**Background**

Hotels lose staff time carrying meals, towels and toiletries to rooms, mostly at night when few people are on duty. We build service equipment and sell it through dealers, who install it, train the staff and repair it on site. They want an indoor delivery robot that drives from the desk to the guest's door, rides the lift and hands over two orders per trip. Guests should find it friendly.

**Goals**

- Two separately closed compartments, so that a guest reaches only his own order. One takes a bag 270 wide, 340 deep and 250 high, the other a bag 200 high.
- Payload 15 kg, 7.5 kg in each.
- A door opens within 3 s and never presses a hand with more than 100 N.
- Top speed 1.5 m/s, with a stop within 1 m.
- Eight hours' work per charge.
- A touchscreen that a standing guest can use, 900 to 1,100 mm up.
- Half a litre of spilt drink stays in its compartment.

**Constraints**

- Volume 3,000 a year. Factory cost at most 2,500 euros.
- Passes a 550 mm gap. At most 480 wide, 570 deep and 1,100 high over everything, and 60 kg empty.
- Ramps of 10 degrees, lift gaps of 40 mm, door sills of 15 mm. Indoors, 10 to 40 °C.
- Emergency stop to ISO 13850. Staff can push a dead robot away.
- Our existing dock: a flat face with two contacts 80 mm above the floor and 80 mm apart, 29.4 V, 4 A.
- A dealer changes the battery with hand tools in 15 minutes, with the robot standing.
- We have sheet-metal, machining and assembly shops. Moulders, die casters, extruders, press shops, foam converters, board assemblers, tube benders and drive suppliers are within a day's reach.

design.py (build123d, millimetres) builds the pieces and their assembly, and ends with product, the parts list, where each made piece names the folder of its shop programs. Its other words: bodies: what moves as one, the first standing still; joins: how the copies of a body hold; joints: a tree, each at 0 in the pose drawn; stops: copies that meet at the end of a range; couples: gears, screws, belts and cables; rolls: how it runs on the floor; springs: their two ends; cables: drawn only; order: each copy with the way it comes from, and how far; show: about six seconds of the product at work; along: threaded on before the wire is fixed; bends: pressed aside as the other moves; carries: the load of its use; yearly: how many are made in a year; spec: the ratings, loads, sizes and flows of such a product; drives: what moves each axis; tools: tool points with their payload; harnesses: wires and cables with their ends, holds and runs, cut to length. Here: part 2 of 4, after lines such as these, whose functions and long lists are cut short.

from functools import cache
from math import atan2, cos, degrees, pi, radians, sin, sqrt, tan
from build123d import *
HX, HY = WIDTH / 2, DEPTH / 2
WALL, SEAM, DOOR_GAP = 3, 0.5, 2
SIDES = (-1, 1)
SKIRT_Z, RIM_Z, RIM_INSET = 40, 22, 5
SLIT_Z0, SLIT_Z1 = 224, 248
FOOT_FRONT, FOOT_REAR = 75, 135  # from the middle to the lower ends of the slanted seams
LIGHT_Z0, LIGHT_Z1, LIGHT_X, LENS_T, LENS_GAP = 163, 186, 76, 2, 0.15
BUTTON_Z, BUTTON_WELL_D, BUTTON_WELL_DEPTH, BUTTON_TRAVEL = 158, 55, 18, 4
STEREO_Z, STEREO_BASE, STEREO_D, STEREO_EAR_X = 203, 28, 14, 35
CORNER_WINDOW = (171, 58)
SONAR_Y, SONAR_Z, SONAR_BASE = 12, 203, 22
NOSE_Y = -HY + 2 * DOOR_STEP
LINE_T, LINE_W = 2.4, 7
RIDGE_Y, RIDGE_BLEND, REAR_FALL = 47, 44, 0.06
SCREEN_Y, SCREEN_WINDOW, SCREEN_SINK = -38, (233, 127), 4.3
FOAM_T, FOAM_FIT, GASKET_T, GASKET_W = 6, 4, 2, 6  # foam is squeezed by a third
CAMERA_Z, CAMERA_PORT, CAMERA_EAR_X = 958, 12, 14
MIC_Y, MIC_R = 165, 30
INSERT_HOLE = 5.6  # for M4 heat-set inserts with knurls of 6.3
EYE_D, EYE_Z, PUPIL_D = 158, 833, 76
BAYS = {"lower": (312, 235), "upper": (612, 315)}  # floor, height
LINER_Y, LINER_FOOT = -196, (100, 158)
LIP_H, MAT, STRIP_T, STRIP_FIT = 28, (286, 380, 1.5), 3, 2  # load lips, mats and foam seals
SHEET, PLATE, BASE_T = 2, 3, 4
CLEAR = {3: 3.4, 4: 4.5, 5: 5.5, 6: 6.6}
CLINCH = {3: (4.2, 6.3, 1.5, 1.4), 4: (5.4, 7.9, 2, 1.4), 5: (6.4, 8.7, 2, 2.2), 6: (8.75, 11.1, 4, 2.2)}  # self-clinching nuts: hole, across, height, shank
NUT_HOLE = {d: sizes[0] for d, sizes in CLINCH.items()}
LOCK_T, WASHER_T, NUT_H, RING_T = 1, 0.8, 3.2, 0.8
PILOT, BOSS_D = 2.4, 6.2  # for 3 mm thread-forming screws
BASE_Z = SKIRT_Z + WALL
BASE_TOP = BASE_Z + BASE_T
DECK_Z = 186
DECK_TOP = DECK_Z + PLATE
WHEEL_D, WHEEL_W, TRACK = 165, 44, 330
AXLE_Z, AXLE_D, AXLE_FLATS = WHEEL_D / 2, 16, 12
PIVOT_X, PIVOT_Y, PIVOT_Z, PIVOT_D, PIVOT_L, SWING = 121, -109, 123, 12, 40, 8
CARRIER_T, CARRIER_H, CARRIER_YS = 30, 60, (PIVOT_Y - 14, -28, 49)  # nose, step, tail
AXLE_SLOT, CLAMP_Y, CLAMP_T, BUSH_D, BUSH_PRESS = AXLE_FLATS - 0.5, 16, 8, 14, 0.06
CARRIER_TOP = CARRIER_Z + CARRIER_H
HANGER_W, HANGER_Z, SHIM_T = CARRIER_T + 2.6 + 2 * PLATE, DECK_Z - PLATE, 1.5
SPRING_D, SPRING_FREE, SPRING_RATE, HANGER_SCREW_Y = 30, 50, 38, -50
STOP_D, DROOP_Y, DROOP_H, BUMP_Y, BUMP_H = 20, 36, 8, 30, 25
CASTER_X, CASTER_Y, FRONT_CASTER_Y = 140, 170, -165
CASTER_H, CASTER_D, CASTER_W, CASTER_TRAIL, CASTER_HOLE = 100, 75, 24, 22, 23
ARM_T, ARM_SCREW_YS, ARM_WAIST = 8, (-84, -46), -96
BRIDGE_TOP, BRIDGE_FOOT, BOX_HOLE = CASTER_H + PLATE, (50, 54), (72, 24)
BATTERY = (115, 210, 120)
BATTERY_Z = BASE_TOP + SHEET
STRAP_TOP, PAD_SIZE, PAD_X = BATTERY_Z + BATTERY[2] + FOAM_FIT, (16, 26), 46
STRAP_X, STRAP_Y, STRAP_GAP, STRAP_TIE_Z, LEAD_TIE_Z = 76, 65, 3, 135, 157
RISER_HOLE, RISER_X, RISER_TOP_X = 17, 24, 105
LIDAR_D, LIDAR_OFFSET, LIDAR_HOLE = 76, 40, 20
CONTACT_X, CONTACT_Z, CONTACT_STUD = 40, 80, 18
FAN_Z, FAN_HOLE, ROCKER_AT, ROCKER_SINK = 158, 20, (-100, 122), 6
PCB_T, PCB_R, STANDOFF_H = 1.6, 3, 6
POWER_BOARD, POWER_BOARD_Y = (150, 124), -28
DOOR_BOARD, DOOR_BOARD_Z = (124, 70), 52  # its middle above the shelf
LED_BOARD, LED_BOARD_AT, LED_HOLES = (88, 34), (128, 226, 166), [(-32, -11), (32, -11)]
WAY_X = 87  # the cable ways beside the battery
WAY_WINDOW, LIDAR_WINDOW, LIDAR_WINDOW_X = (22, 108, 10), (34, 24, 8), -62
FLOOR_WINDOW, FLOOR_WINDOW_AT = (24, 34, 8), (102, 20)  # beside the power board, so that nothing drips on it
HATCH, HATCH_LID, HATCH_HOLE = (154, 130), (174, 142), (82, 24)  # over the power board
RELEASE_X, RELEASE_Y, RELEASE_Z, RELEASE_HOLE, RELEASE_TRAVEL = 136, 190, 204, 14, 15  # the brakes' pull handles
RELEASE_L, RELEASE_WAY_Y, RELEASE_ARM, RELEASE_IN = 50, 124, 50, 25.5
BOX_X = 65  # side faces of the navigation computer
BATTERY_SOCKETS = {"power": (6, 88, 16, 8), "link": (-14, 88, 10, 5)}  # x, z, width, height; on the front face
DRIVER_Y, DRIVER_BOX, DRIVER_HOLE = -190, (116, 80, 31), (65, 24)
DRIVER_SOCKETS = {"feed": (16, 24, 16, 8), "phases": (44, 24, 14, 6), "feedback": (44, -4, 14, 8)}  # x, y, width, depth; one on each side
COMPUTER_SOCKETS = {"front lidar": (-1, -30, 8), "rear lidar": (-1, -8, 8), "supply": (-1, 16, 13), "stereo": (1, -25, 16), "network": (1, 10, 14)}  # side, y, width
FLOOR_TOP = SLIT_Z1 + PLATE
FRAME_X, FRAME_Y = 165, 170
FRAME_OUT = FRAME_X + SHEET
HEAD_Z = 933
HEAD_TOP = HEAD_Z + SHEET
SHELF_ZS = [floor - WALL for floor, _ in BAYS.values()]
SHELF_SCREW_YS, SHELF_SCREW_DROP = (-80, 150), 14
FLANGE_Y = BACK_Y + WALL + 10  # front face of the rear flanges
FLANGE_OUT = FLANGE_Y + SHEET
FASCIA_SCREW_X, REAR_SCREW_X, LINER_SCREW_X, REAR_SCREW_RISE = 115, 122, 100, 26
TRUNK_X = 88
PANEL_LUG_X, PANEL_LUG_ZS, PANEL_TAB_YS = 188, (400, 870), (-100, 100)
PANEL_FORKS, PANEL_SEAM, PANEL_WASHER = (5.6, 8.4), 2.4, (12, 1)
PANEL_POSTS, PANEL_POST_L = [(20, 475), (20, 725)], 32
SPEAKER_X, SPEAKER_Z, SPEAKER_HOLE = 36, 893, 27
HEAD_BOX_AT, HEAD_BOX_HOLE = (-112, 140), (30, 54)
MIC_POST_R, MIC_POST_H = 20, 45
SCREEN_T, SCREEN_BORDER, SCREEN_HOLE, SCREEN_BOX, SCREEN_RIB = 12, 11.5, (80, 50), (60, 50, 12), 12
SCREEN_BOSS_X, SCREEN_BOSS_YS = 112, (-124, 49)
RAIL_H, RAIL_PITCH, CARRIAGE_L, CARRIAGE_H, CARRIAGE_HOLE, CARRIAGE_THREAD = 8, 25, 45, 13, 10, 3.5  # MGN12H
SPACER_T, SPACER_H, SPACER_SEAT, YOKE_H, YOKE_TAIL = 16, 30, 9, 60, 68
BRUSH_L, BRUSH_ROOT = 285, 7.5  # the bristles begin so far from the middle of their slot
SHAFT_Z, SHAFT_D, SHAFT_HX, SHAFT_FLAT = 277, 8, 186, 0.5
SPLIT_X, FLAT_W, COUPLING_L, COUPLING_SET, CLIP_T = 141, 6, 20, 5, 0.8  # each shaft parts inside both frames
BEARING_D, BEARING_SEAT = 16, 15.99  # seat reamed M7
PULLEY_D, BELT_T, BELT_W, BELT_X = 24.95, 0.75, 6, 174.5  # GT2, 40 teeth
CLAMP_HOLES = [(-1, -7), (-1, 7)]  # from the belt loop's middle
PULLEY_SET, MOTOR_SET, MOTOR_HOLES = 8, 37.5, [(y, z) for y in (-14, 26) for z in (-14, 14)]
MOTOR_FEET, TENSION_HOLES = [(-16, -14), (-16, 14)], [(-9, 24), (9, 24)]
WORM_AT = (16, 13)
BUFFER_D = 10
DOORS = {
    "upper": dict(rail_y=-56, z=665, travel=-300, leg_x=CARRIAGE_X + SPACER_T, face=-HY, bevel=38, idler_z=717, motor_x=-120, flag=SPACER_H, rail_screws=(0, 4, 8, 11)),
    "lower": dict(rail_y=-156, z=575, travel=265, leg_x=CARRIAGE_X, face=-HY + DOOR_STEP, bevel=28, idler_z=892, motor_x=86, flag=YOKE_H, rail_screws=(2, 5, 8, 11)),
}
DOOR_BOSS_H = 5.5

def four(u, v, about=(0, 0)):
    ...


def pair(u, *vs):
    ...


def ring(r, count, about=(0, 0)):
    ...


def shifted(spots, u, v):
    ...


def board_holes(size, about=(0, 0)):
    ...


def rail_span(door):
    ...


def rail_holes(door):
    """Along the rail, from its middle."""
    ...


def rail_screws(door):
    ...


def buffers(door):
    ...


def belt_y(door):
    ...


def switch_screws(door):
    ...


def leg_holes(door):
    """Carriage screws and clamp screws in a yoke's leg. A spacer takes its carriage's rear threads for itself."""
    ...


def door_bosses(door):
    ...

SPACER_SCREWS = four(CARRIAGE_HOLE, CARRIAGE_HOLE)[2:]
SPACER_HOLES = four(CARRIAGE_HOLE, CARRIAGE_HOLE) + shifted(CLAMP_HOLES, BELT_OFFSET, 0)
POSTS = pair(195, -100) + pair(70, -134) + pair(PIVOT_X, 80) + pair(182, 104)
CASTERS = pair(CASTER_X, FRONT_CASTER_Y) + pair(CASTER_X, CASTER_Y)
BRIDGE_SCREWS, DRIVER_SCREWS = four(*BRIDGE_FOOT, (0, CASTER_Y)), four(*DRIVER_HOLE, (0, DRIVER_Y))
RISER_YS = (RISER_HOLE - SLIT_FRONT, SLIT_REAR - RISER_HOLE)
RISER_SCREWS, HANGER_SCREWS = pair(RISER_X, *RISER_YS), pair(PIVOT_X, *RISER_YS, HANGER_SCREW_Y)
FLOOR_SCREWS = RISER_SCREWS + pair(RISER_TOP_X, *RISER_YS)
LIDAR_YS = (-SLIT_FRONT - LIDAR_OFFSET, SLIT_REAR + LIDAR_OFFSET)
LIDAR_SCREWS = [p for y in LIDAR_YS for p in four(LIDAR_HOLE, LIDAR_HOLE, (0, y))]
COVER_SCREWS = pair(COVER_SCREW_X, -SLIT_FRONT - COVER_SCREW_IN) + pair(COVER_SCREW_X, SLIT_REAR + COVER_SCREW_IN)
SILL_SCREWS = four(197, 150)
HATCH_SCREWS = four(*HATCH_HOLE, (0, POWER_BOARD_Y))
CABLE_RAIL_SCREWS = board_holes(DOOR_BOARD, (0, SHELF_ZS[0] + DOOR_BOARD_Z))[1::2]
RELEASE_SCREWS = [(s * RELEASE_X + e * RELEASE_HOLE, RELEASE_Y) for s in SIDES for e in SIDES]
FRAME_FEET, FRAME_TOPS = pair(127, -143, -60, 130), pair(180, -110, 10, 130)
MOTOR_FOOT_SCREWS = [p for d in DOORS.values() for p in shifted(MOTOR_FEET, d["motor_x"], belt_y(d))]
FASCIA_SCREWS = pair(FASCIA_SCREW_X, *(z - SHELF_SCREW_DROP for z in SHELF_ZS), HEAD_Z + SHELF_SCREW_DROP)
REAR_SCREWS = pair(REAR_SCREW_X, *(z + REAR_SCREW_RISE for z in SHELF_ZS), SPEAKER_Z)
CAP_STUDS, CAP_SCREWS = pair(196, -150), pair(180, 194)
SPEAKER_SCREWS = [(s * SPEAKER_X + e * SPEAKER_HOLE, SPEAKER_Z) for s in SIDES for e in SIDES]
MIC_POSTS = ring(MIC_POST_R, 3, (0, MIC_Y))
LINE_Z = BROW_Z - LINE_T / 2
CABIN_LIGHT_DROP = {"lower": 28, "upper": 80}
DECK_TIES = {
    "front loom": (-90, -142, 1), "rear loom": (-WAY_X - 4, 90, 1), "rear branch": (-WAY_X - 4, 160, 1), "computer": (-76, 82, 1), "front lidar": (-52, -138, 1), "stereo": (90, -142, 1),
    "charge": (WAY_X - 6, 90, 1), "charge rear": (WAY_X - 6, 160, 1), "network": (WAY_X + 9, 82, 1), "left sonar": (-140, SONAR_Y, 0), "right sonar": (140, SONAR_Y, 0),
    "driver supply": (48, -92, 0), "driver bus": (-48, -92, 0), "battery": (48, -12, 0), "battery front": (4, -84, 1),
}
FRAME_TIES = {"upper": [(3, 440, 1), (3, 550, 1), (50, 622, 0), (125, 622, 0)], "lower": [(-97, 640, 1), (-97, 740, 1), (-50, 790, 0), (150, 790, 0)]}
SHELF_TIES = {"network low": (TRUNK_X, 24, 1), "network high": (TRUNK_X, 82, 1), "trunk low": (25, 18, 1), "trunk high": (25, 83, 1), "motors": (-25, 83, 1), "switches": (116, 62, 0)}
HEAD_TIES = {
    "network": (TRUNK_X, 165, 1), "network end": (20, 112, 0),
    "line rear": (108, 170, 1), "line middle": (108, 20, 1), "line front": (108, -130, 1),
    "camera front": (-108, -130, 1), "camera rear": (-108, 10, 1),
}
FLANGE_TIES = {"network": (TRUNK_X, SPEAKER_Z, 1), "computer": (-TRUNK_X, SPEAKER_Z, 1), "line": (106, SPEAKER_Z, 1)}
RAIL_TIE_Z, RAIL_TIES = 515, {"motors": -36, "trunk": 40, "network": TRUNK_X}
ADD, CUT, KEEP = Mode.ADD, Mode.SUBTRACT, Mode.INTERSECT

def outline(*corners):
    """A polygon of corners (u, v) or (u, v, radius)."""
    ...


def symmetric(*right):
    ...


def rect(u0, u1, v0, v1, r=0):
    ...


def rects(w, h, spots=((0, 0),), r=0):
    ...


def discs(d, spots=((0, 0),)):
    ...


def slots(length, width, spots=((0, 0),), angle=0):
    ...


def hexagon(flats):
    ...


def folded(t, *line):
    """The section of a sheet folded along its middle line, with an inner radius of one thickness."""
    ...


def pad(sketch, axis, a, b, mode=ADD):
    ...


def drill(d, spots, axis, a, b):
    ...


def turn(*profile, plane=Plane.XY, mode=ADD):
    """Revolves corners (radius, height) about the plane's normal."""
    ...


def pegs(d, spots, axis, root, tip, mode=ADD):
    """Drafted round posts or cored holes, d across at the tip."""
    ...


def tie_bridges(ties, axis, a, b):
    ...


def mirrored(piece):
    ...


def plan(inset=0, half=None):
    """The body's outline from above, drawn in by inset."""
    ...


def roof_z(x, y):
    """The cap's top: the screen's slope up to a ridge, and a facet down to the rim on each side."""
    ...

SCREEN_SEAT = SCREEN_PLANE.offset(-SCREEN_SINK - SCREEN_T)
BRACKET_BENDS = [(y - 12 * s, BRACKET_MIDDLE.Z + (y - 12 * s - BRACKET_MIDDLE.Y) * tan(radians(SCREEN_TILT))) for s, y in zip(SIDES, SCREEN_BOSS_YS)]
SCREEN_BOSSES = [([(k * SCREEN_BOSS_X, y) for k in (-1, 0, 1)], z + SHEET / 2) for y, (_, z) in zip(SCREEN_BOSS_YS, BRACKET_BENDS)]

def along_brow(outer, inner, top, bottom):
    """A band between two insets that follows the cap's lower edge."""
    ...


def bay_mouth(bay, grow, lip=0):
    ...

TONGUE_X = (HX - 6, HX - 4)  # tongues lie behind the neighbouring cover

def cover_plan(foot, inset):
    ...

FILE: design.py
def tube(d, bore, length):
    with BuildPart() as piece:
        pad(discs(d) - discs(bore), "Z", 0, length)
    return piece.part


def make_battery_tray():
    """A drawer that slides out forward on the base plate. Its two prongs lie under the wheel driver, whose screws hold both."""
    end, z, through = BATTERY[1] / 2 + 0.3 + SHEET / 2, BASE_TOP + SHEET / 2, ("Z", BASE_TOP, BATTERY_Z)
    flange, side, ear, tip, neck = 36, BATTERY[0] / 2, DRIVER_HOLE[0] + 8, DRIVER_Y - 42, DRIVER_Y + 34
    with BuildPart() as tray:
        pad(folded(SHEET, (-end, z + 40), (-end, z), (end, z), (end, z + 40)), "X", -flange, flange)
        prong = [(flange + 3, 8 - end), (flange + 3, tip, 5), (ear, tip, 5), (ear, neck, 5), (side, neck + 12, 5)]
        pad(symmetric(*prong, (side, end - 24, 5), (side - 8, end - 8, 5)), *through)
        drill(CLEAR[4], DRIVER_SCREWS, *through)
    return tray.part


def make_battery_strap():
    leg, foot, top, toe = BATTERY[0] / 2 + STRAP_GAP + SHEET / 2, BASE_TOP + SHEET / 2, STRAP_TOP + SHEET / 2, STRAP_X + 8
    with BuildPart() as strap:
        pad(folded(SHEET, (leg - 24, top), (leg, top), (leg, foot), (toe, foot)), "Y", -14, 14)
        drill(CLEAR[4], [(STRAP_X, 0)], "Z", BASE_TOP, BASE_TOP + SHEET)
        tie_bridges([(0, z, 0) for z in (STRAP_TIE_Z, LEAD_TIE_Z)], "X", 0, toe)
    return strap.part


def make_battery_pad():
    with BuildPart() as foam:
        pad(rects(*PAD_SIZE, r=2), "Z", 0, FOAM_T)
    return foam.part


def make_deck():
    with BuildPart() as deck:
        through = ("Z", DECK_Z, DECK_TOP)
        pad(rects(380, 410, r=25) + rects(408, 24, [(0, POSTS[0][1])], 6), *through)
        pad(rects(*WAY_WINDOW[:2], pair(WAY_X, POWER_BOARD_Y), WAY_WINDOW[2]), *through, CUT)
        drill(CLEAR[6], POSTS, *through)
        drill(CLEAR[5], RISER_SCREWS + pair(PIVOT_X, *RISER_YS), *through)
        drill(NUT_HOLE[5], pair(PIVOT_X, HANGER_SCREW_Y), *through)
        drill(NUT_HOLE[6], pair(PIVOT_X, 0, BUMP_Y), *through)
        drill(CLEAR[3], LIDAR_SCREWS, *through)
        drill(NUT_HOLE[4], COVER_SCREWS + RELEASE_SCREWS, *through)
        pad(rects(*FLOOR_WINDOW[:2], pair(RELEASE_X, RELEASE_WAY_Y), FLOOR_WINDOW[2]), *through, CUT)
        drill(NUT_HOLE[3], board_holes(POWER_BOARD, (0, POWER_BOARD_Y)), *through)
        pad(rects(*LIDAR_WINDOW[:2], [(LIDAR_WINDOW_X, y) for y in LIDAR_YS], LIDAR_WINDOW[2]), *through, CUT)
        tie_bridges(DECK_TIES.values(), *through)
    return deck.part


def make_riser():
    """Carries the body over a lidar slit, and is the slit's back wall. Its flanges point to +y."""
    low, high, web, toe, half = DECK_TOP + PLATE / 2, SLIT_Z1 - PLATE / 2, PLATE / 2, RISER_HOLE + 9, 160
    with BuildPart() as riser:
        pad(folded(PLATE, (toe, low), (web, low), (web, high), (toe, high)), "X", -half, half)
        pad(rect(-HX + 6, HX - 6, DECK_TOP + 8, SLIT_Z1 - 8), "Y", 0, PLATE)
        for s in SIDES:
            pad(rect(s * (half + 4), s * (HX - 4), DECK_TOP + 0.3, SLIT_Z1 - 0.3, 1), "Y", 0, PLATE)
        for x, z in ((PIVOT_X, DECK_TOP), (RISER_TOP_X, SLIT_Z1 - PLATE)):
            drill(NUT_HOLE[5], pair(RISER_X, RISER_HOLE) + pair(x, RISER_HOLE), "Z", z, z + PLATE)
        drill(CLEAR[5], [(MOTOR_FOOT_SCREWS[-1][0], RISER_HOLE)], "Z", SLIT_Z1 - PLATE, SLIT_Z1)  # clears a motor foot screw's tip
    return riser.part


def make_charging_contact():
    with BuildPart() as contact:
        pad(rects(2 * CONTACT_STUD + 20, 24, r=5), "Z", 0, SHEET)
        drill(4, pair(CONTACT_STUD, 0), "Z", 0, SHEET)
    return contact.part


def circuit_board(size, holes):
    with BuildPart() as board:
        pad(rects(*size, r=PCB_R), "Z", 0, PCB_T)
        drill(3.2, holes, "Z", 0, PCB_T)
    return board.part


def make_power_board():
    return circuit_board(POWER_BOARD, board_holes(POWER_BOARD))


def make_door_board():
    return circuit_board(DOOR_BOARD, board_holes(DOOR_BOARD))


def make_light_board():
    return circuit_board(LED_BOARD, LED_HOLES)


# ---------------------------------------------------------------- body frame
def make_body_floor():
    with BuildPart() as floor:
        through = ("Z", SLIT_Z1, FLOOR_TOP)
        pad(plan(WALL + SEAM), *through)
        pad(rects(*FLOOR_WINDOW[:2], [FLOOR_WINDOW_AT], FLOOR_WINDOW[2]), *through, CUT)
        drill(CLEAR[5], FLOOR_SCREWS, *through)
        drill(NUT_HOLE[5], FRAME_FEET, *through)
        pad(rects(*HATCH, [(0, POWER_BOARD_Y)], 4), *through, CUT)
        drill(3, SILL_SCREWS + MOTOR_FOOT_SCREWS + HATCH_SCREWS, *through)
    return floor.part


def make_floor_hatch():
    """Under it lie the power board's fuses, plugs and screws."""
    with BuildPart() as lid:
        pad(rects(*HATCH_LID, r=6), "Z", 0, SHEET)
        drill(CLEAR[3], four(*HATCH_HOLE), "Z", 0, SHEET)
    return lid.part


@cache
def make_right_frame():
    x, foot, top, back = FRAME_X + SHEET / 2, FLOOR_TOP + SHEET / 2, HEAD_Z - SHEET / 2, FRAME_Y - SHEET / 2
    through = ("X", FRAME_X, FRAME_OUT)
    with BuildPart() as frame:
        pad(folded(SHEET, (118, foot), (x, foot), (x, top), (188, top)), "Y", -FRAME_Y, FRAME_Y - 6)
        for low, high in ((300, 570), (830, 915)):
            pad(folded(SHEET, (x, FRAME_Y - 10), (x, back), (PANEL_LUG_X + 9, back)), "Z", low, high)
        for window in ((32, 140, 320, 575), (32, 140, 640, 770), (-75, 140, 812, 905), (-148, -78, 330, 515)):
            pad(rect(*window, 12), *through, CUT)
        for door in DOORS.values():
            drill(BEARING_SEAT, [(belt_y(door), SHAFT_Z)], *through)  # press seat for an F688 bearing
            pad(slots(12, 6, [(belt_y(door), door["idler_z"])], 90), *through, CUT)
            drill(NUT_HOLE[3], rail_screws(door) + switch_screws(door), *through)
            drill(NUT_HOLE[4], buffers(door) + shifted(TENSION_HOLES, belt_y(door), door["idler_z"]), *through)
        drill(CLEAR[4], [(y, z - SHELF_SCREW_DROP) for y in SHELF_SCREW_YS for z in SHELF_ZS], *through)
        drill(NUT_HOLE[4], PANEL_POSTS, *through)
        tie_bridges(sum(FRAME_TIES.values(), []), *through)
        drill(CLEAR[5], FRAME_FEET[3:], "Z", FLOOR_TOP, FLOOR_TOP + SHEET)
        pad(rect(100, 148, belt_y(UPPER) - 26, belt_y(UPPER) + 38, 4), "Z", FLOOR_TOP, FLOOR_TOP + SHEET, CUT)  # room for a motor bracket
        drill(NUT_HOLE[4], FRAME_TOPS[3:], "Z", HEAD_Z - SHEET, HEAD_Z)
        drill(NUT_HOLE[4], [(PANEL_LUG_X, z) for z in PANEL_LUG_ZS], "Y", FRAME_Y - SHEET, FRAME_Y)
    return frame.part


def make_left_frame():
    return mirrored(make_right_frame())


def make_shelf():
    """Its top face is z = 0. The tall rear flange carries liner, rear panel, door board and cables. The door drives lift out through the window."""
    z, front, back, side, drop = -SHEET / 2, NOSE_Y + WALL + SHEET / 2, FLANGE_Y + SHEET / 2, FRAME_X - SHEET / 2, -SHELF_SCREW_DROP - 7
    with BuildPart() as shelf:
        pad(folded(SHEET, (front, drop), (front, z), (back, z), (back, DOOR_BOARD_Z + 40)), "X", -132, 132)
        pad(folded(SHEET, (-side, drop), (-side, z), (side, z), (side, drop)), "Y", -FRAME_Y, FRAME_Y - 6)
        pad(rect(-152, 152, -150, 137, 18), "Z", -SHEET, 0, CUT)
        drill(NUT_HOLE[4], [(y, -SHELF_SCREW_DROP) for y in SHELF_SCREW_YS], "X", -FRAME_X, FRAME_X)
        drill(NUT_HOLE[4], pair(FASCIA_SCREW_X, -SHELF_SCREW_DROP), "Y", front - 1, front + 1)
        through = ("Y", FLANGE_Y, FLANGE_OUT)
        drill(NUT_HOLE[4], pair(REAR_SCREW_X, REAR_SCREW_RISE), *through)
        drill(CLEAR[3], pair(LINER_SCREW_X, REAR_SCREW_RISE), *through)
        drill(NUT_HOLE[3], board_holes(DOOR_BOARD, (0, DOOR_BOARD_Z)), *through)
        tie_bridges(SHELF_TIES.values(), *through)
        pad(rects(90, 44, [(0, DOOR_BOARD_Z)], 8), *through, CUT)
    return shelf.part


def make_cable_rail():
    """Stands on the lower shelf's flange and carries the cables up the back, so that none is fixed to the liner."""
    (x, z), top, through = CABLE_RAIL_SCREWS[1], RAIL_TIE_Z + 10, ("Y", FLANGE_OUT, FLANGE_OUT + SHEET)
    with BuildPart() as rail:
        pad(rect(-x - 8, TRUNK_X + 12, top - 20, top, 3), *through)
        for s in SIDES:
            pad(rect(s * x - 8, s * x + 8, z - 12, top, 3), *through)
        drill(CLEAR[3], CABLE_RAIL_SCREWS, *through)
        tie_bridges([(u, RAIL_TIE_Z, 1) for u in RAIL_TIES.values()], *through)
    return rail.part


def make_head_plate():
    z, front, back = HEAD_Z + SHEET / 2, NOSE_Y + WALL + SHEET / 2, FLANGE_Y + SHEET / 2
    edge = TONGUE_X[0] - 0.3
    with BuildPart() as plate:
        pad(folded(SHEET, (front, HEAD_Z + 21), (front, z), (back, z), (back, SPEAKER_Z - 25)), "X", -132, 132)
        through = ("Z", HEAD_Z, HEAD_TOP)
        pad(symmetric((edge, -FRAME_Y, 4), (edge, FLANGE_Y - 4, 28)), *through)
        for window in ((-94, 94, -103, 27), (122, 160, -140, 175), (-160, -122, -140, 60)):
            pad(rect(*window, 12), *through, CUT)
        drill(CLEAR[4], FRAME_TOPS + CAP_SCREWS, *through)
        drill(10, CAP_STUDS, *through)
        drill(NUT_HOLE[4], four(*HEAD_BOX_HOLE, HEAD_BOX_AT), *through)
        drill(NUT_HOLE[3], MIC_POSTS, *through)
        tie_bridges(HEAD_TIES.values(), *through)
        drill(NUT_HOLE[4], FASCIA_SCREWS[2::3], "Y", front - 1, front + 1)
        pad(rect(-20, 20, HEAD_Z + 6.5, HEAD_Z + 30, 3), "Y", front - 1, front + 1, CUT)
        through = ("Y", FLANGE_Y, FLANGE_OUT)
        drill(NUT_HOLE[4], REAR_SCREWS[2::3], *through)
        drill(NUT_HOLE[3], SPEAKER_SCREWS, *through)
        tie_bridges(FLANGE_TIES.values(), *through)
    return plate.part


MIC_SEAT = Plane((0, MIC_Y, roof_z(0, MIC_Y) - WALL - STRIP_FIT), (1, 0, 0), (0, REAR_FALL, 1))


def make_screen_bracket():
    """Hangs on six bosses of the cap, and presses the screen up against its gasket."""
    (front, rear), (low, high), half = SCREEN_BOSS_YS, BRACKET_BENDS, SCREEN_BOSS_X + 8
    with BuildPart() as bracket:
        pad(folded(SHEET, (front - 8, low[1]), low, high, (rear + 8, high[1])), "X", -half, half)
        pad(rects(130, 110, r=10), SCREEN_SEAT, -SHEET, 0, CUT)
        drill(CLEAR[3], four(*SCREEN_HOLE), SCREEN_SEAT, -SHEET, 0)
        for spots, z in SCREEN_BOSSES:
            drill(CLEAR[3], spots, "Z", z - SHEET, z)
    return bracket.part


def make_screen_gasket():
    """Closed-cell EPDM foam, adhesive on both faces. It seals the cover glass to the cap right at the window's edge."""
    w, h = SCREEN_WINDOW
    with BuildPart() as gasket:
        pad(rects(w + 2 * GASKET_W, h + 2 * GASKET_W, r=5) - rects(w, h, r=2), "Z", 0, GASKET_T)
    return gasket.part


def make_port_seal():
    """A foam ring under a membrane that passes sound and stops water."""
    with BuildPart() as seal:
        turn((0, STRIP_T), (4.5, STRIP_T), (4.5, 0), (1.25, 0), (1.25, STRIP_T - 0.3), (0, STRIP_T - 0.3))
    return seal.part


# ---------------------------------------------------------------- door drives
def strap_y(door):
    """The front face of a yoke."""
    return door["face"] + WALL + DOOR_BOSS_H


def yoke(door):
    x, y, tail, bevel = door["leg_x"] + SHEET / 2, strap_y(door) + SHEET / 2, door["rail_y"] + YOKE_TAIL, door["bevel"]
    half = [(x, tail), (x, y + bevel), (x - bevel, y)]
    with BuildPart() as piece:
        pad(folded(SHEET, *half, *((-a, b) for a, b in reversed(half))), "Z", door["z"] - YOKE_H / 2, door["z"] + YOKE_H / 2)
        drill(CLEAR[3], door_bosses(door), "Y", y - 1, y + 1)
        drill(CLEAR[3], sum(leg_holes(door), []), "X", -HX, HX)
    return piece.part


def make_upper_yoke():
    return yoke(DOORS["upper"])


def make_lower_yoke():
    return yoke(DOORS["lower"])


def make_yoke_spacer():
    """Sets the upper yoke outside the lower one. Its tail is the end switches' target."""
    with BuildPart() as spacer:
        pad(rect(-16, YOKE_TAIL, -SPACER_H / 2, SPACER_H / 2), "X", 0, SPACER_T)
        drill(CLEAR[3], SPACER_HOLES, "X", 0, SPACER_T)
        drill(6, SPACER_SCREWS, "X", SPACER_SEAT, SPACER_T)
    return spacer.part


def make_belt_clamp():
    """Origin on the yoke, in the middle of the belt loop. Eight teeth of GT2 pitch take the belt's front run."""
    land, deep = -PULLEY_D / 2, -9.5
    back = land - BELT_T
    with BuildPart() as clamp:
        pad(rect(back - 2.4, 4, -11, 11, 1), "X", -2.3, 0)
        pad(rect(back - 2.4, back, -9, 9), "X", deep, 0)
        pad(rect(land + 0.75, land + 3, -9, 9), "X", deep, 0)
        for k in range(8):
            z = 2 * k - 7
            pad(outline((land, z - 0.35), (land, z + 0.35), (land + 0.8, z + 0.5), (land + 0.8, z - 0.5)), "X", deep, 0)
        pegs(BOSS_D + 0.6, CLAMP_HOLES, "X", -2, deep)
        drill(2.5, CLAMP_HOLES, "X", deep, 0)
    return clamp.part


def make_tension_plate():
    with BuildPart() as plate:
        pad(rect(-16, 16, -9, 34, 4), "X", 0, PLATE)
        drill(3, [(0, 0)], "X", 0, PLATE)
        pad(slots(10, CLEAR[4], TENSION_HOLES, 90), "X", 0, PLATE, CUT)
    return plate.part


# Half its length and its flats: the middle shaft carries the gearmotor, and each stub a pulley.
STUB_X = (SPLIT_X + SHAFT_HX) / 2

CROSS_SHAFT = (SPLIT_X - 0.5, sorted([s * (SPLIT_X - COUPLING_SET) for s in SIDES] + [d["motor_x"] + MOTOR_SET for d in DOORS.values()]))
STUB_SHAFT = (SHAFT_HX - STUB_X, [SPLIT_X + COUPLING_SET - STUB_X, BELT_X + PULLEY_SET - STUB_X])


def shaft_with_flats(half, flats):
    r = SHAFT_D / 2
    with BuildPart() as shaft:
        turn((0, -half), (r - 0.4, -half), (r, 0.4 - half), (r, half - 0.4), (r - 0.4, half), (0, half), plane=Plane.YZ)
        pad(rects(FLAT_W, SHAFT_D, [(x, 0) for x in flats]), "Z", r - SHAFT_FLAT, r, CUT)
    return shaft.part


def make_cross_shaft():
    """With both couplings slid outward it lifts out with its gearmotor."""
    return shaft_with_flats(*CROSS_SHAFT)


def make_stub_shaft():
    """It is drawn inward, which frees its pulley and its bearing."""
    return shaft_with_flats(*STUB_SHAFT)


def make_motor_bracket():
    """Origin on the shaft, in the face that the gearbox bears on."""
    foot = FLOOR_TOP - SHAFT_Z + SHEET / 2
    with BuildPart() as bracket:
        pad(folded(SHEET, (-24, foot), (-SHEET / 2, foot), (-SHEET / 2, 21)), "Y", -22, 19)
        pad(rect(0, 34, -20, 21, 3), "X", -SHEET, 0)
        drill(CLEAR[4], MOTOR_HOLES, "X", -SHEET, 0)
        drill(12, [(0, 0)], "X", -SHEET, 0)
        drill(CLEAR[3], MOTOR_FEET, "Z", foot - 1, foot + 1)
    return bracket.part


def make_slot_seal():
    """A flat brush strip, whose bristles point to +x and part round the yoke. They are drawn as one blade"""
    with BuildPart() as seal:
        pad(rect(-6, 0, 0, 1.6) + rect(0, BRUSH_ROOT + 1.5, 0.5, 1.1), "Z", -BRUSH_L / 2, BRUSH_L / 2)
    return seal.part


# ---------------------------------------------------------------- bought units
def make_hub_stator():
    """Axle and 27-slot stack of a hub motor; +z points out of the robot."""
    end = PIVOT_X - CARRIER_T / 2 - TRACK / 2
    with BuildPart() as stator:
        turn((0, -24), (4, -24), (4, end), (AXLE_D / 2, end), (AXLE_D / 2, -24), (8.5, -24), (8.5, -11), (11, -11), (11, -10), (40, -10), (40, -12), (54, -12), (54, 12), (40, 12), (40, -6), (11, -6), (11, 8), (8.5, 8), (8.5, 17.5), (0, 17.5))
        pad(rects(AXLE_D, 4, [(0, s * (AXLE_FLATS / 2 + 2)) for s in SIDES]), "Z", end, end + CARRIER_T, CUT)
        with PolarLocations(50, 27):
            Box(12, 4, 24, mode=CUT)
        # Hand release: a cable turns a ball ramp in this housing, which lifts the brake's armature. Drawn shut
        pad(discs(36) + rect(0, RELEASE_ARM, -5, 5) - discs(8), "Z", -RELEASE_IN - 2.5, -RELEASE_IN + 2.5)
    return stator.part


def make_hub_brake():
    """Springs press its lining on the rotor's side wall until the coil lifts it. Drawn lifted and in one"""
    with BuildPart() as brake:
        turn((11, -6), (39, -6), (39, 16.7), (23, 16.7), (23, 7), (11, 7))
    return brake.part


def make_hub_rotor():
    half = WHEEL_W / 2
    with BuildPart() as rotor:
        turn((0, half), (21, half), (22, half - 1.5), (58, half - 1.5), (60, half), (66, half), (66, -half), (12, -half), (12, -21), (17.5, -21), (17.5, -11), (21, -11), (21, -17), (58, -17), (58, -13), (54.6, -13), (54.6, 13), (58, 13), (58, 17), (21, 17), (21, 8), (17.5, 8), (17.5, 18), (0, 18))
    return rotor.part


def make_hub_tyre():
    half, r = WHEEL_W / 2, WHEEL_D / 2
    with BuildPart() as tyre:
        turn((66, -half), (r, -half, 9), (r, half, 9), (66, half))
        for z in (-8, 6):
            turn((r - 1.5, z), (r + 1, z), (r + 1, z + 2), (r - 1.5, z + 2), mode=CUT)
    return tyre.part


def make_hub_bearing():
    return tube(35, 17, 10)


CASTER_AXLE = (CASTER_TRAIL, CASTER_D / 2 - CASTER_H)


def make_caster_plate():
    with BuildPart() as plate:
        pad(rects(60, 60, r=6), "Z", -3, 0)
        pad(discs(42), "Z", -9, -3)
        drill(CLEAR[5], four(CASTER_HOLE, CASTER_HOLE), "Z", -3, 0)
    return plate.part


def make_caster_fork():
    y, z = CASTER_AXLE
    with BuildPart() as fork:
        pad(discs(46), "Z", -16, -9)
        for s in SIDES:
            pad(outline((-16, -16), (16, -16), (y + 10, z - 8, 6), (y - 6, z - 8, 6)), "X", s * (CASTER_W / 2 + 1), s * (CASTER_W / 2 + 3.5))
        pad(discs(8, [CASTER_AXLE]), "X", -CASTER_W / 2 - 5, CASTER_W / 2 + 5)
    return fork.part


def make_caster_wheel():
    r, half = CASTER_D / 2, CASTER_W / 2
    side = [(4.05, half + 0.8), (9, half + 0.8), (10, half - 4), (r - 11, half - 4), (r - 10, half), (r, half, 6)]
    with BuildPart() as wheel:
        turn(*side, *((c[0], -c[1], *c[2:]) for c in reversed(side)), plane=Plane.YZ)
    return wheel.part


def socket(w, h, spot, axis, face, mouth):
    """The shroud of a bought unit's connector."""
    pad(rects(w + 2, h + 2, [spot]), axis, face, mouth)


def make_battery():
    with BuildPart() as pack:
        pad(rects(*BATTERY[:2]), "Z", 0, BATTERY[2])
        fillet(pack.edges(), 4)
        for x, z, w, h in BATTERY_SOCKETS.values():
            socket(w, h, (x, z), "Y", -BATTERY[1] / 2, -BATTERY[1] / 2 - 2)
    return pack.part


def flanged_box(w, d, h, ears, holes):
    pad(rects(w, d, r=3), "Z", 0, h)
    pad(rects(*ears, r=3), "Z", 0, 2)
    drill(CLEAR[4], holes, "Z", 0, 2)


def make_wheel_driver():
    with BuildPart() as driver:
        flanged_box(*DRIVER_BOX, (2 * DRIVER_HOLE[0] + 14, 64), four(*DRIVER_HOLE))
        for x, y, w, d in DRIVER_SOCKETS.values():
            for spot in pair(x, y):
                socket(w, d, spot, "Z", DRIVER_BOX[2], DRIVER_BOX[2] + 2)
    return driver.part


def make_navigation_computer():
    with BuildPart() as computer:
        flanged_box(2 * BOX_X, 88, 42, (158, 64), four(*BOX_HOLE))
        pad(rects(4, 88, [(8 * k, 0) for k in range(-7, 8)]), "Z", 34, 42, CUT)
        for s, y, w in COMPUTER_SOCKETS.values():
            socket(w, 12, (y, 20), "X", s * BOX_X, s * (BOX_X + 1))
    return computer.part


def make_lidar():
    with BuildPart() as lidar:
        turn((0, 0), (LIDAR_D / 2, 0), (LIDAR_D / 2, 36, 1), (32, 36), (31, 56, 3), (0, 56))
        drill(3, four(LIDAR_HOLE, LIDAR_HOLE), "Z", 0, 7)
        socket(10, 5, (0, 16), "X", -35, -40)
    return lidar.part


def make_stop_switch():
    """Panel face at z = 0, the contact block behind it."""
    with BuildPart() as switch:
        turn((0, -32), (11, -32), (11, 0), (14, 0), (14, 2), (6.05, 2), (6.05, -10), (0, -10))
    return switch.part


def make_stop_button():
    with BuildPart() as button:
        turn((0, -5), (6, -5), (6, 2 + BUTTON_TRAVEL), (15, 2 + BUTTON_TRAVEL), (15, 16, 3), (8, 18, 10), (0, 18))
    return button.part


def make_stop_nut():
    with BuildPart() as nut:
        pad(hexagon(26) - discs(22), "Z", 0, 4)
    return nut.part


def make_release_guide():
    """Origin on the rod's axis, over the foot's screws."""
    foot = DECK_TOP - RELEASE_Z
    with BuildPart() as guide:
        pad(discs(12), "Y", -RELEASE_L / 2, RELEASE_L / 2)
        pad(rects(10, 20), "Z", foot, 0)
        pad(rects(2 * RELEASE_HOLE + 12, 20, r=3), "Z", foot, foot + 3)
        drill(CLEAR[4], pair(RELEASE_HOLE, 0), "Z", foot, foot + 3)
        drill(6.1, [(0, 0)], "Y", 5 - RELEASE_L / 2, RELEASE_L / 2)
    return guide.part


def make_release_handle():
    """Pulled out, it latches and holds one wheel's brake off, with or without power."""
    face = HY - 3 - RELEASE_Y
    with BuildPart() as handle:
        pad(discs(6), "Y", 5 - RELEASE_L / 2, face - 5)
        pad(slots(28, 11), "Y", face - 7, face)
    return handle.part


def make_head_camera():
    """Its board's top is z = 0; the lens reaches up to the cap's window."""
    with BuildPart() as camera:
        pad(rects(2 * CAMERA_EAR_X + 10, 24, r=2), "Z", -2, 0)
        turn((0, 0), (5, 0), (5, 11.6), (3, 12.4), (0, 12.6))
        pad(rect(-5, 5, 4, 12), "Z", -8, -2)
        drill(CLEAR[3], pair(CAMERA_EAR_X, 0), "Z", -2, 0)
    return camera.part


def make_stereo_camera():
    """Its fisheye lenses stand proud of the cover and see 82 degrees up: a table's edge at 750 until it is 80 from the door."""
    with BuildPart() as camera:
        pad(rects(54, 15, r=2), "Z", -24, -8)
        pad(rects(2 * STEREO_EAR_X + 9, 9, r=2), "Z", -12, -10)
        for x, _ in pair(STEREO_BASE / 2, 0):
            turn((0, -8), (STEREO_D / 2, -8), (STEREO_D / 2, 0.3), (5.5, 0.3), (3, 2.2, 6), (0, 2.2), plane=Plane((x, 0, 0)))
        drill(CLEAR[3], pair(STEREO_EAR_X, 0), "Z", -12, -10)
    return camera.part


def make_range_sensor():
    with BuildPart() as sensor:
        pad(rects(15, 15, r=1.5), "Z", 0, 0.8)
        pad(rects(11.8, 9.8), "Z", -12, 0)
        pad(rects(5, 8, r=1), "Z", 0.3, 0.8, CUT)
    return sensor.part


def make_corner_sensor():
    """Its nose is bonded to the back of the corner window."""
    with BuildPart() as sensor:
        pad(rects(13, 9.4, [CORNER_WINDOW]), "Y", -HY, -HY + 21)
        pad(cover_plan(FOOT_FRONT, LENS_T) - cover_plan(FOOT_FRONT, LENS_T + 4.5), "Z", SKIRT_Z, SLIT_Z0, KEEP)
    return sensor.part


def make_side_sonar():
    with BuildPart() as sonar:
        pad(rects(56, 20, r=2), "Z", -12, 0)
        pad(discs(10, pair(SONAR_BASE / 2, 0)), "Z", 0, WALL)
    return sonar.part


def make_fan():
    with BuildPart() as fan:
        pad(rects(50, 50, r=4) - discs(47), "Z", 0, 10)
        pad(discs(22), "Z", 0, 9)
        pad(rects(48, 3) + rects(3, 48), "Z", 0, 1.5)
        with Locations((0, 0, 5.5)), PolarLocations(16, 7):
            Box(13, 9, 0.8, rotation=(35, 0, 0))
        drill(CLEAR[3], four(FAN_HOLE, FAN_HOLE), "Z", 0, 10)
    return fan.part


def make_power_switch():
    with BuildPart() as switch:
        pad(rects(21, 15, r=1), "Z", 0, 2)
        pad(symmetric((9.5, -11), (9.5, -7), (10.1, -3.1), (9.5, -3.1), (9.5, 0)), "Y", -6.35, 6.35)
        pad(outline((-8.3, 2), (8.3, 2), (8.3, 5), (-8.3, 3)), "Y", -5, 5)
        pad(rects(0.8, 4.8, pair(3.5, 0)), "Z", -17, -11)
    return switch.part


def rail(door):
    low, high = rail_span(door)
    holes = [(0, z) for z in rail_holes(door)]
    with BuildPart() as piece:
        pad(rects(12, high - low), "X", 0, RAIL_H)
        pad(rects(2, high - low, pair(6, 0)), "X", 4.8, 6.8, CUT)
        drill(3.5, holes, "X", 0, RAIL_H)
        drill(6, holes, "X", 3.5, RAIL_H)
    return piece.part


def make_upper_rail():
    return rail(DOORS["upper"])


def make_lower_rail():
    return rail(DOORS["lower"])


def make_carriage():
    with BuildPart() as carriage:
        pad(rects(27, CARRIAGE_L), "X", 3, CARRIAGE_H)
        pad(rects(12.1, CARRIAGE_L), "X", 3, RAIL_H + 0.05, CUT)
        pad(rects(2, CARRIAGE_L, pair(6.05, 0)), "X", 4.85, 6.75)
        drill(3, four(CARRIAGE_HOLE, CARRIAGE_HOLE), "X", CARRIAGE_H - CARRIAGE_THREAD, CARRIAGE_H)
    return carriage.part


def make_buffer():
    with BuildPart() as buffer:
        turn((0, -4), (2, -4), (2, 0), (BUFFER_D / 2, 0), (BUFFER_D / 2, 10, 1), (0, 10))
    return buffer.part


def make_gearmotor():
    with BuildPart() as motor:
        pad(rect(-22, 36, -20, 29, 4), "X", 0, 32)
        pad(discs(31, [WORM_AT]), "Y", 36, 80)
        pad(discs(29, [WORM_AT]), "Y", 80, 91)
        socket(5, 14, (85.5, WORM_AT[1]), "X", 16, 33)
        # Hand release: with the rear panel off, a long 4 mm key turns the worm's tail. The worm is drawn as part of the case
        pad(Pos(*WORM_AT) * hexagon(4), "Y", 85, 91, CUT)
        drill(14.1, [(0, 0)], "X", 0, 32)
        drill(4, MOTOR_HOLES, "X", 0, 8)
    return motor.part


def make_gearmotor_hub():
    with BuildPart() as hub:
        turn((4, 0.5), (7, 0.5), (7, 32.2), (9, 32.2), (9, 42), (4, 42), plane=Plane.YZ)
        drill(4, [(MOTOR_SET, 0)], "Z", 0, 9)
    return hub.part


def belt_wheel(bore):
    r = PULLEY_D / 2
    turn((bore / 2, -4.2), (15, -4.2), (15, -3.4), (r, -3.4), (r, 3.4), (15, 3.4), (15, 4.2), (bore / 2, 4.2), plane=Plane.YZ)


def make_pulley():
    with BuildPart() as pulley:
        belt_wheel(SHAFT_D)
        pad(discs(18) - discs(SHAFT_D), "X", 4.2, 11.5)
        drill(4, [(PULLEY_SET, 0)], "Z", 0, 9)
    return pulley.part


def make_stub_clip():
    """With the pulley it keeps a stub shaft in its bearing while the coupling is off."""
    with BuildPart() as clip:
        pad(discs(10.4) - discs(SHAFT_D - 0.04) - rect(-3.4, 3.4, 0, -SHAFT_D), "Z", 0, CLIP_T)
    return clip.part


def make_coupling():
    with BuildPart() as coupling:
        pad(discs(18) - discs(SHAFT_D), "X", -COUPLING_L / 2, COUPLING_L / 2)
        drill(4, pair(COUPLING_SET, 0), "Z", 0, 9)
    return coupling.part


def make_idler():
    with BuildPart() as idler:
        belt_wheel(8.06)
    return idler.part


def make_idler_sleeve():
    return tube(8, 3.05, 9)


def belt(door):
    """Belts and their wheels are drawn without teeth"""
    span = door["idler_z"] - SHAFT_Z
    with BuildPart() as loop:
        for d, mode in ((PULLEY_D + 2 * BELT_T, ADD), (PULLEY_D, CUT)):
            pad(slots(span + d, d, [(0, span / 2)], 90), "X", -BELT_W / 2, BELT_W / 2, mode)
    return loop.part


def make_upper_belt():
    return belt(DOORS["upper"])


def make_lower_belt():
    return belt(DOORS["lower"])


def make_bearing_outer_ring():
    r = BEARING_D / 2
    with BuildPart() as outer:
        turn((5.4, 0), (r - 0.3, 0), (r, 0.3), (r, 3.9), (9, 3.9), (9, 5), (5.4, 5))
    return outer.part


def make_bearing_inner_ring():
    return tube(10.6, SHAFT_D, 5)


def make_shaft_spacer():
    return tube(10.4, SHAFT_D + 0.1, 2.2)


def make_end_switch():
    """Origin under the sensing face; the lead leaves at +z."""
    with BuildPart() as switch:
        pad(rect(-9, 9, -7, 23, 1.5), "X", 0, 10)
        drill(3.2, pair(5.5, 16), "X", 0, 10)
        drill(6, pair(5.5, 16), "X", 6, 10)
    return switch.part


def make_light_bar():
    with BuildPart() as bar:
        pad(rects(200, 10, r=2), "Z", 0, 3.5)
        socket(3.8, 3.8, (0, 0), "Z", 0, -5)
    return bar.part


def make_brow_strip():
    """Lights the light line from behind over its whole length. It is sold straight, and drawn as laid."""
    with BuildPart() as strip:
        along_brow(LINE_W, LINE_W + 2, -0.2, 0.2 - LINE_T)
        socket(3.8, 3.8, (0, LINE_Z), "Y", LINE_W + 1 - HY, LINE_W + 6 - HY)
    return strip.part


def make_upper_liner_seal():
    with BuildPart() as seal:
        pad(bay_mouth("upper", WALL) - bay_mouth("upper", 0), "Y", LINER_Y - STRIP_T, LINER_Y)
    return seal.part


def screen_face():
    return rects(*(size + 2 * SCREEN_BORDER for size in SCREEN_WINDOW), r=5)


def make_touchscreen():
    with BuildPart() as screen:
        pad(screen_face(), "Z", 0, SCREEN_T - 1)
        pad(rects(*SCREEN_BOX[:2], r=3), "Z", -SCREEN_BOX[2], 0)
        drill(3, four(*SCREEN_HOLE), "Z", 0, 6)
    return screen.part


def make_screen_glass():
    """It spans the whole face, so that the gasket seals on glass."""
    with BuildPart() as glass:
        pad(screen_face(), "Z", SCREEN_T - 1, SCREEN_T)
    return glass.part


def make_head_computer():
    with BuildPart() as computer:
        flanged_box(100, 92, 26, (76, 122), four(*HEAD_BOX_HOLE))
        pad(rects(80, 3, [(0, 7 * k) for k in range(-5, 6)]), "Z", 22, 26, CUT)
        pad(discs(9, [(y, 14) for y in (-30, 0, 30)]), "X", -82, -50)  # Wi-Fi, 4G and lift radio aerials
    return computer.part


def make_microphone_array():
    with BuildPart() as array:
        pad(discs(2 * MIC_R + 12), "Z", 0, 2)
        pad(rect(-20, -4, -6, 6), "Z", -6, 0)
        seat = Plane((0, 0, MIC_SEAT.origin.Z - HEAD_TOP - MIC_POST_H), z_dir=MIC_SEAT.z_dir)
        pad(discs(9, ring(MIC_R, 6)) - discs(2, ring(MIC_R, 6)), "Z", 2, seat.origin.Z + 3)
        pad(discs(4 * MIC_R), seat, 0, 10, CUT)
        drill(CLEAR[3], ring(MIC_POST_R, 3), "Z", 0, 2)
    return array.part


def make_speaker():
    with BuildPart() as speaker:
        pad(rects(44, 40, r=4), "Z", 0, 28)
        pad(rects(2 * SPEAKER_HOLE + 9, 10, r=3), "Z", 0, 3)
        turn((0, 25), (6, 24), (17, 28), (0, 28), mode=CUT)
        drill(CLEAR[3], pair(SPEAKER_HOLE, 0), "Z", 0, 3)
    return speaker.part


def make_eye_back():
    with BuildPart() as back:
        pad(discs(EYE_D), "Z", 0, 1)
    return back.part


def make_eye_dome():
    with BuildPart() as dome:
        pad(discs(EYE_D), "Z", 1, 1.6)
        for r, top, mode in ((EYE_D / 2 - 6, 15, ADD), (EYE_D / 2 - 6.6, 14.4, CUT)):
            with BuildSketch(Plane.XZ):
                with BuildLine():
                    Polyline((0, top), (0, 1), (r, 1), (r, top - 9))
                    TangentArc((0, top), (r, top - 9), tangent=(1, 0))
                make_face()
            revolve(axis=Axis.Z, mode=mode)
    return dome.part


def make_eye_pupil():
    with BuildPart() as pupil:
        pad(discs(PUPIL_D), "Z", 1, 3)
    return pupil.part


def make_grommet():
    with BuildPart() as grommet:
        turn((2.3, -1.5), (6, -1.5), (6, 0), (5, 0), (5, SHEET), (7, SHEET), (7, SHEET + 2), (2.3, SHEET + 2))
    return grommet.part


def edge_grommet(w, h, r):
    with BuildPart() as strip:
        pad(rects(w + 5, h + 5, r=r + 2.5) - rects(w - 2, h - 2, r=r - 1), "Z", -1, PLATE + 1)
        pad(rects(w + 8, h + 8) - rects(w, h, r=r), "Z", 0, PLATE, CUT)
    return strip.part


def make_way_grommet():
    return edge_grommet(*WAY_WINDOW)


def make_lidar_grommet():
    return edge_grommet(*LIDAR_WINDOW)


def make_floor_grommet():
    return edge_grommet(*FLOOR_WINDOW)


def studded_buffer(d, height):
    with BuildPart() as buffer:
        turn((0, -10), (3, -10), (3, 0), (d / 2, 0), (d / 2, height, 1), (0, height))
    return buffer.part


def make_droop_stop():
    return studded_buffer(STOP_D, DROOP_H)


def make_rocker_spring():
    """Drawn as fitted, 4 shorter than it is free. Its own losses damp the body's pitching."""
    r, fitted = SPRING_D / 2, HANGER_Z - CARRIER_TOP
    with BuildPart() as spring:
        turn((0, -10), (3, -10), (3, 0), (r - 2.5, 0), (r - 2.5, 2), (r, 4), (r, fitted, 1), (0, fitted))
    return spring.part


def make_bump_stop():
    return studded_buffer(STOP_D, BUMP_H)


def make_liner_foot():
    with BuildPart() as foot:
        turn((0, 0), (6.35, 0), (6, 6.4, 1), (0, 6.4))
    return foot.part


def make_ball_stud():
    with BuildPart() as stud:
        turn((0, 5), (2, 5), (2, 0), (4.5, 0), (4.5, -2), (2.3, -2), (2.3, -7.5), (2.9, -8.2), (2.9, -9.2), (1.5, -11), (0, -11))
    return stud.part


# ---------------------------------------------------------------- standard parts
HEADS = {"ISO7380": {3: (5.7, 1.65, 2), 4: (7.6, 2.2, 2.5), 5: (9.5, 2.75, 3), 6: (10.5, 3.3, 4)}, "ISO4762": {3: (5.5, 3, 2.5), 6: (10, 6, 5)}}


def make_screw(standard, d, length):
    head_d, head_h, key = HEADS[standard][d]
    r = head_d / 2
    crown = [(r, 0.2 * head_h), (0.85 * r, 0.55 * head_h), (0.45 * r, head_h)] if standard == "ISO7380" else [(r, 0.9 * head_h), (0.9 * r, head_h)]
    with BuildPart() as screw:
        turn((0, -length), (0.38 * d, -length), (d / 2, 0.12 * d - length), (d / 2, 0), (r, 0), *crown, (0, head_h))
        pad(hexagon(key), "Z", 0.4 * head_h, head_h, CUT)
    return screw.part


def make_cover_screw():
    with BuildPart() as screw:
        pad(discs(4), "Z", -8, 0)
        pad(hexagon(7), "Z", 0, 2.8)
    return screw.part


def make_panel_screw():
    """Its captive washer spans a side panel's fork. It is run down snug, so that the fork can slide."""
    d, t = PANEL_WASHER
    with BuildPart() as screw:
        pad(discs(d), "Z", 0, t)
        with Locations((0, 0, t)):
            add(make_screw("ISO7380", 4, 8))
    return screw.part


def make_clinch_nut(d):
    hole, across_nut, height, shank = CLINCH[d]
    with BuildPart() as nut:
        turn((d / 2, -shank), (hole / 2, -shank), (hole / 2, 0), (across_nut / 2, 0), (across_nut / 2, height), (d / 2, height))
    return nut.part


def make_lock_washer():
    return tube(5.6, 3.1, LOCK_T)


def make_tension_washer():
    return tube(9, 4.3, WASHER_T)


def make_tapping_screw(length):
    with BuildPart() as screw:
        turn((0, -length), (0.4, -length), (1.5, 2.3 - length), (1.5, 0), (2.8, 0), (2.8, 1.4), (1.8, 2.4), (0, 2.4))
        pad(rects(3, 0.7) + rects(0.7, 3), "Z", 1, 2.4, CUT)
    return screw.part


def make_set_screw():
    with BuildPart() as screw:
        turn((0, -5), (1.55, -5), (2, -4.5), (2, 0), (0, 0))
        pad(hexagon(2), "Z", -2, 0, CUT)
    return screw.part


def make_standoff(d, length):
    with BuildPart() as standoff:
        pad(hexagon(d + 2.5), "Z", 0, length)
        pad(discs(d), "Z", -5, 0)
        drill(d, [(0, 0)], "Z", max(length - 2.5 * d, 1), length)
    return standoff.part


def make_nut():
    with BuildPart() as nut:
        pad(hexagon(7) - discs(4), "Z", 0, NUT_H)
    return nut.part


def make_stud():
    with BuildPart() as stud:
        turn((0, -0.6), (2.5, -0.6), (2.9, -0.2), (2.9, 0), (2.02, 0), (2.02, SHEET), (2, SHEET), (2, 15), (0, 15))
    return stud.part


def make_cap_insert():
    with BuildPart() as insert:
        pad(discs(INSERT_HOLE + 0.06) - discs(4), "Z", -6, 0)
    return insert.part


def make_carrier_bush():
    r = (BUSH_D + BUSH_PRESS) / 2
    with BuildPart() as bush:
        turn((PIVOT_D / 2, -11), (r - 0.3, -11), (r, -10.5), (r, 0), (10, 0), (10, 1), (PIVOT_D / 2, 1))
    return bush.part


def make_pivot_screw():
    r, end = (PIVOT_D - 0.04) / 2, -PIVOT_L - 16  # ISO 7379, shoulder f9
    with BuildPart() as screw:
        turn((0, end), (4, end), (5, end + 1), (5, -PIVOT_L), (r - 0.3, -PIVOT_L), (r, 0.3 - PIVOT_L), (r, 0), (9, 0), (9, 8.2), (8.2, 9), (0, 9))
        pad(hexagon(6), "Z", 4, 9, CUT)
    return screw.part


def make_pivot_shim():
    return tube(18, PIVOT_D + 0.1, SHIM_T)


def make_pivot_nut():
    with BuildPart() as nut:
        pad(hexagon(16), "Z", 0, 8.4)
        turn((0, 8.4), (7.5, 8.4), (6.4, 11.4), (0, 11.4))
        drill(10, [(0, 0)], "Z", 0, 11.4)
    return nut.part


# ---------------------------------------------------------------- places
UP, DOWN, FRONT, REAR, RIGHT, LEFT = (0, 0, 1), (0, 0, -1), (0, -1, 0), (0, 1, 0), (1, 0, 0), (-1, 0, 0)
HALF_TURN = Rot(0, 0, 180)
UPPER, LOWER = DOORS.values()
BOTH = [(door, s) for door in (UPPER, LOWER) for s in SIDES]


def at(x, y, z, way):
    """A place whose +z points that way; on upright faces its +y points up."""
    return Plane((x, y, z), RIGHT if way[2] else (-way[1], way[0], 0), way).location


def level(spots, z, way=UP):
    return [at(x, y, z, way) for x, y in spots]


def facing(spots, y, way):
    return [at(x, y, z, way) for x, z in spots]


def flank(s, x, spots):
    """Places on the left (-1) or right (1) side that point outward."""
    return [at(s * x, y, z, (s, 0, 0)) for y, z in spots]


def handed(s, x, y, z):
    """For pieces built along +x: the left one is turned end over end."""
    return Pos(s * x, y, z) * Rot(0, 90 - 90 * s, 0)


HUBS = [at(s * TRACK / 2, 0, AXLE_Z, (s, 0, 0)) * Rot(0, 0, 90 - 90 * s) for s in SIDES]
LIGHT_BOARDS = [at(s * LED_BOARD_AT[0], e * (LED_BOARD_AT[1] - PCB_T), LED_BOARD_AT[2], (0, e, 0)) for e in SIDES for s in SIDES]
MOTORS = [Pos(d["motor_x"], belt_y(d), SHAFT_Z) for d in DOORS.values()]
STUDS = [(s * CONTACT_X + e * CONTACT_STUD, CONTACT_Z) for s in SIDES for e in SIDES]
POWER_HOLES = board_holes(POWER_BOARD, (0, POWER_BOARD_Y))
DOOR_BOARD_HOLES = board_holes(DOOR_BOARD, (0, SHELF_ZS[1] + DOOR_BOARD_Z))
SET_SCREW_Z = SHAFT_Z + SHAFT_D / 2 - SHAFT_FLAT + 5
CLAMP_Z = AXLE_Z - AXLE_FLATS / 2
CASTER_SCREWS = [p for c in CASTERS for p in four(CASTER_HOLE, CASTER_HOLE, c)]
CABIN_LIGHT_ZS = [floor + height - CABIN_LIGHT_DROP[bay] for bay, (floor, height) in BAYS.items()]

# The self-clinching nuts of each sheet piece, by thread; each sits on the side away from its screw.
NUTS = {
    "Deck-1": {3: level(POWER_HOLES, DECK_Z, DOWN), 4: level(COVER_SCREWS + RELEASE_SCREWS, DECK_Z, DOWN), 5: level(pair(PIVOT_X, HANGER_SCREW_Y), DECK_TOP), 6: level(pair(PIVOT_X, 0, BUMP_Y), DECK_TOP)},
    "Caster bridge-1": {4: level(four(*BOX_HOLE, (0, CASTER_Y)), CASTER_H, DOWN), 5: level(CASTER_SCREWS[8:], BRIDGE_TOP)},
    "Body floor-1": {5: level(FRAME_FEET, SLIT_Z1, DOWN)},
    "Head plate-1": {
        3: level(MIC_POSTS, HEAD_Z, DOWN) + facing(SPEAKER_SCREWS, FLANGE_Y, FRONT),
        4: level(four(*HEAD_BOX_HOLE, HEAD_BOX_AT), HEAD_Z, DOWN)
        + facing(FASCIA_SCREWS[2::3], NOSE_Y + WALL + SHEET, REAR)
        + facing(REAR_SCREWS[2::3], FLANGE_Y, FRONT),
    },
}
for k, (side, s, z) in enumerate(zip(("Left", "Right"), SIDES, SHELF_ZS), 1):
    inward, y = (-s, 0, 0), RISER_YS[k - 1]
    small = [p for d in DOORS.values() for p in rail_screws(d) + (switch_screws(d) if s > 0 else [])]
    large = PANEL_POSTS + [p for d in DOORS.values() for p in buffers(d) + shifted(TENSION_HOLES, belt_y(d), d["idler_z"])]
    NUTS[f"Riser-{k}"] = {5: level(pair(RISER_X, y) + pair(PIVOT_X, y), DECK_TOP + PLATE) + level(pair(RISER_X, y) + pair(RISER_TOP_X, y), SLIT_Z1 - PLATE, DOWN)}
    NUTS[f"{side} frame-1"] = {
        3: [at(s * FRAME_X, *p, inward) for p in small],
        4: [at(s * FRAME_X, *p, inward) for p in large]
        + level([p for p in FRAME_TOPS if p[0] * s > 0], HEAD_Z - SHEET, DOWN)
        + facing([(s * PANEL_LUG_X, lug) for lug in PANEL_LUG_ZS], FRAME_Y - SHEET, FRONT),
    }
    NUTS[f"Shelf-{k}"] = {
        4: [at(e * (FRAME_X - SHEET), y, z - SHELF_SCREW_DROP, (-e, 0, 0)) for e in SIDES for y in SHELF_SCREW_YS]
        + facing(pair(FASCIA_SCREW_X, z - SHELF_SCREW_DROP), NOSE_Y + WALL + SHEET, REAR)
        + facing(pair(REAR_SCREW_X, z + REAR_SCREW_RISE), FLANGE_Y, FRONT)
    }
NUTS["Shelf-1"][3] = facing(CABLE_RAIL_SCREWS, FLANGE_Y, FRONT)
NUTS["Shelf-2"][3] = facing(DOOR_BOARD_HOLES, FLANGE_Y, FRONT)

PLACES = {
    **{f"Clinch nut M{d}": [p for nuts in NUTS.values() for p in nuts.get(d, [])] for d in CLINCH},
    # chassis
    "Caster plate": level(CASTERS, CASTER_H),
    "Caster fork": level(CASTERS, CASTER_H),
    "Caster wheel": level(shifted(CASTERS, 0, CASTER_TRAIL), CASTER_D / 2),
    "Caster screw": level(CASTER_SCREWS, CASTER_H - 3, DOWN),
    "Bridge screw": level(BRIDGE_SCREWS, BASE_TOP + PLATE),
    "Box screw": level(four(*BOX_HOLE, (0, CASTER_Y)), BRIDGE_TOP + 2),
    "Deck post": level(POSTS, BASE_TOP),
    "Pillar screw": level(POSTS, BASE_Z, DOWN) + level(POSTS, DECK_TOP),
    "Pivot hanger": level(pair(PIVOT_X, 0), 0),
    "Hanger screw": level(HANGER_SCREWS, HANGER_Z, DOWN),
    "Pivot shim": [at(s * (PIVOT_X - HANGER_W / 2), PIVOT_Y, PIVOT_Z, (-s, 0, 0)) for s in SIDES],
    "Pivot screw": [at(s * (PIVOT_X - HANGER_W / 2 - SHIM_T), PIVOT_Y, PIVOT_Z, (-s, 0, 0)) for s in SIDES],
    "Pivot nut": [at(s * (PIVOT_X + HANGER_W / 2), PIVOT_Y, PIVOT_Z, (s, 0, 0)) for s in SIDES],
    "Rocker spring": level(pair(PIVOT_X, 0), HANGER_Z, DOWN),
    "Bump stop": level(pair(PIVOT_X, BUMP_Y), HANGER_Z, DOWN),
    "Droop stop": level(pair(PIVOT_X, DROOP_Y), BASE_TOP),
    "Wheel carrier": level(pair(PIVOT_X, 0), 0),
    "Carrier bush": [at(s * PIVOT_X + e * CARRIER_T / 2, PIVOT_Y, PIVOT_Z, (e, 0, 0)) for s in SIDES for e in SIDES],
    "Caster arm": [handed(s, PIVOT_X, 0, CASTER_H + ARM_T / 2) for s in SIDES],
    "Arm screw": level(pair(PIVOT_X, *ARM_SCREW_YS), CASTER_H, DOWN),
    "Axle clamp": level(pair(PIVOT_X, 0), CLAMP_Z),
    "Axle screw": level(four(PIVOT_X, CLAMP_Y), CLAMP_Z - CLAMP_T, DOWN),
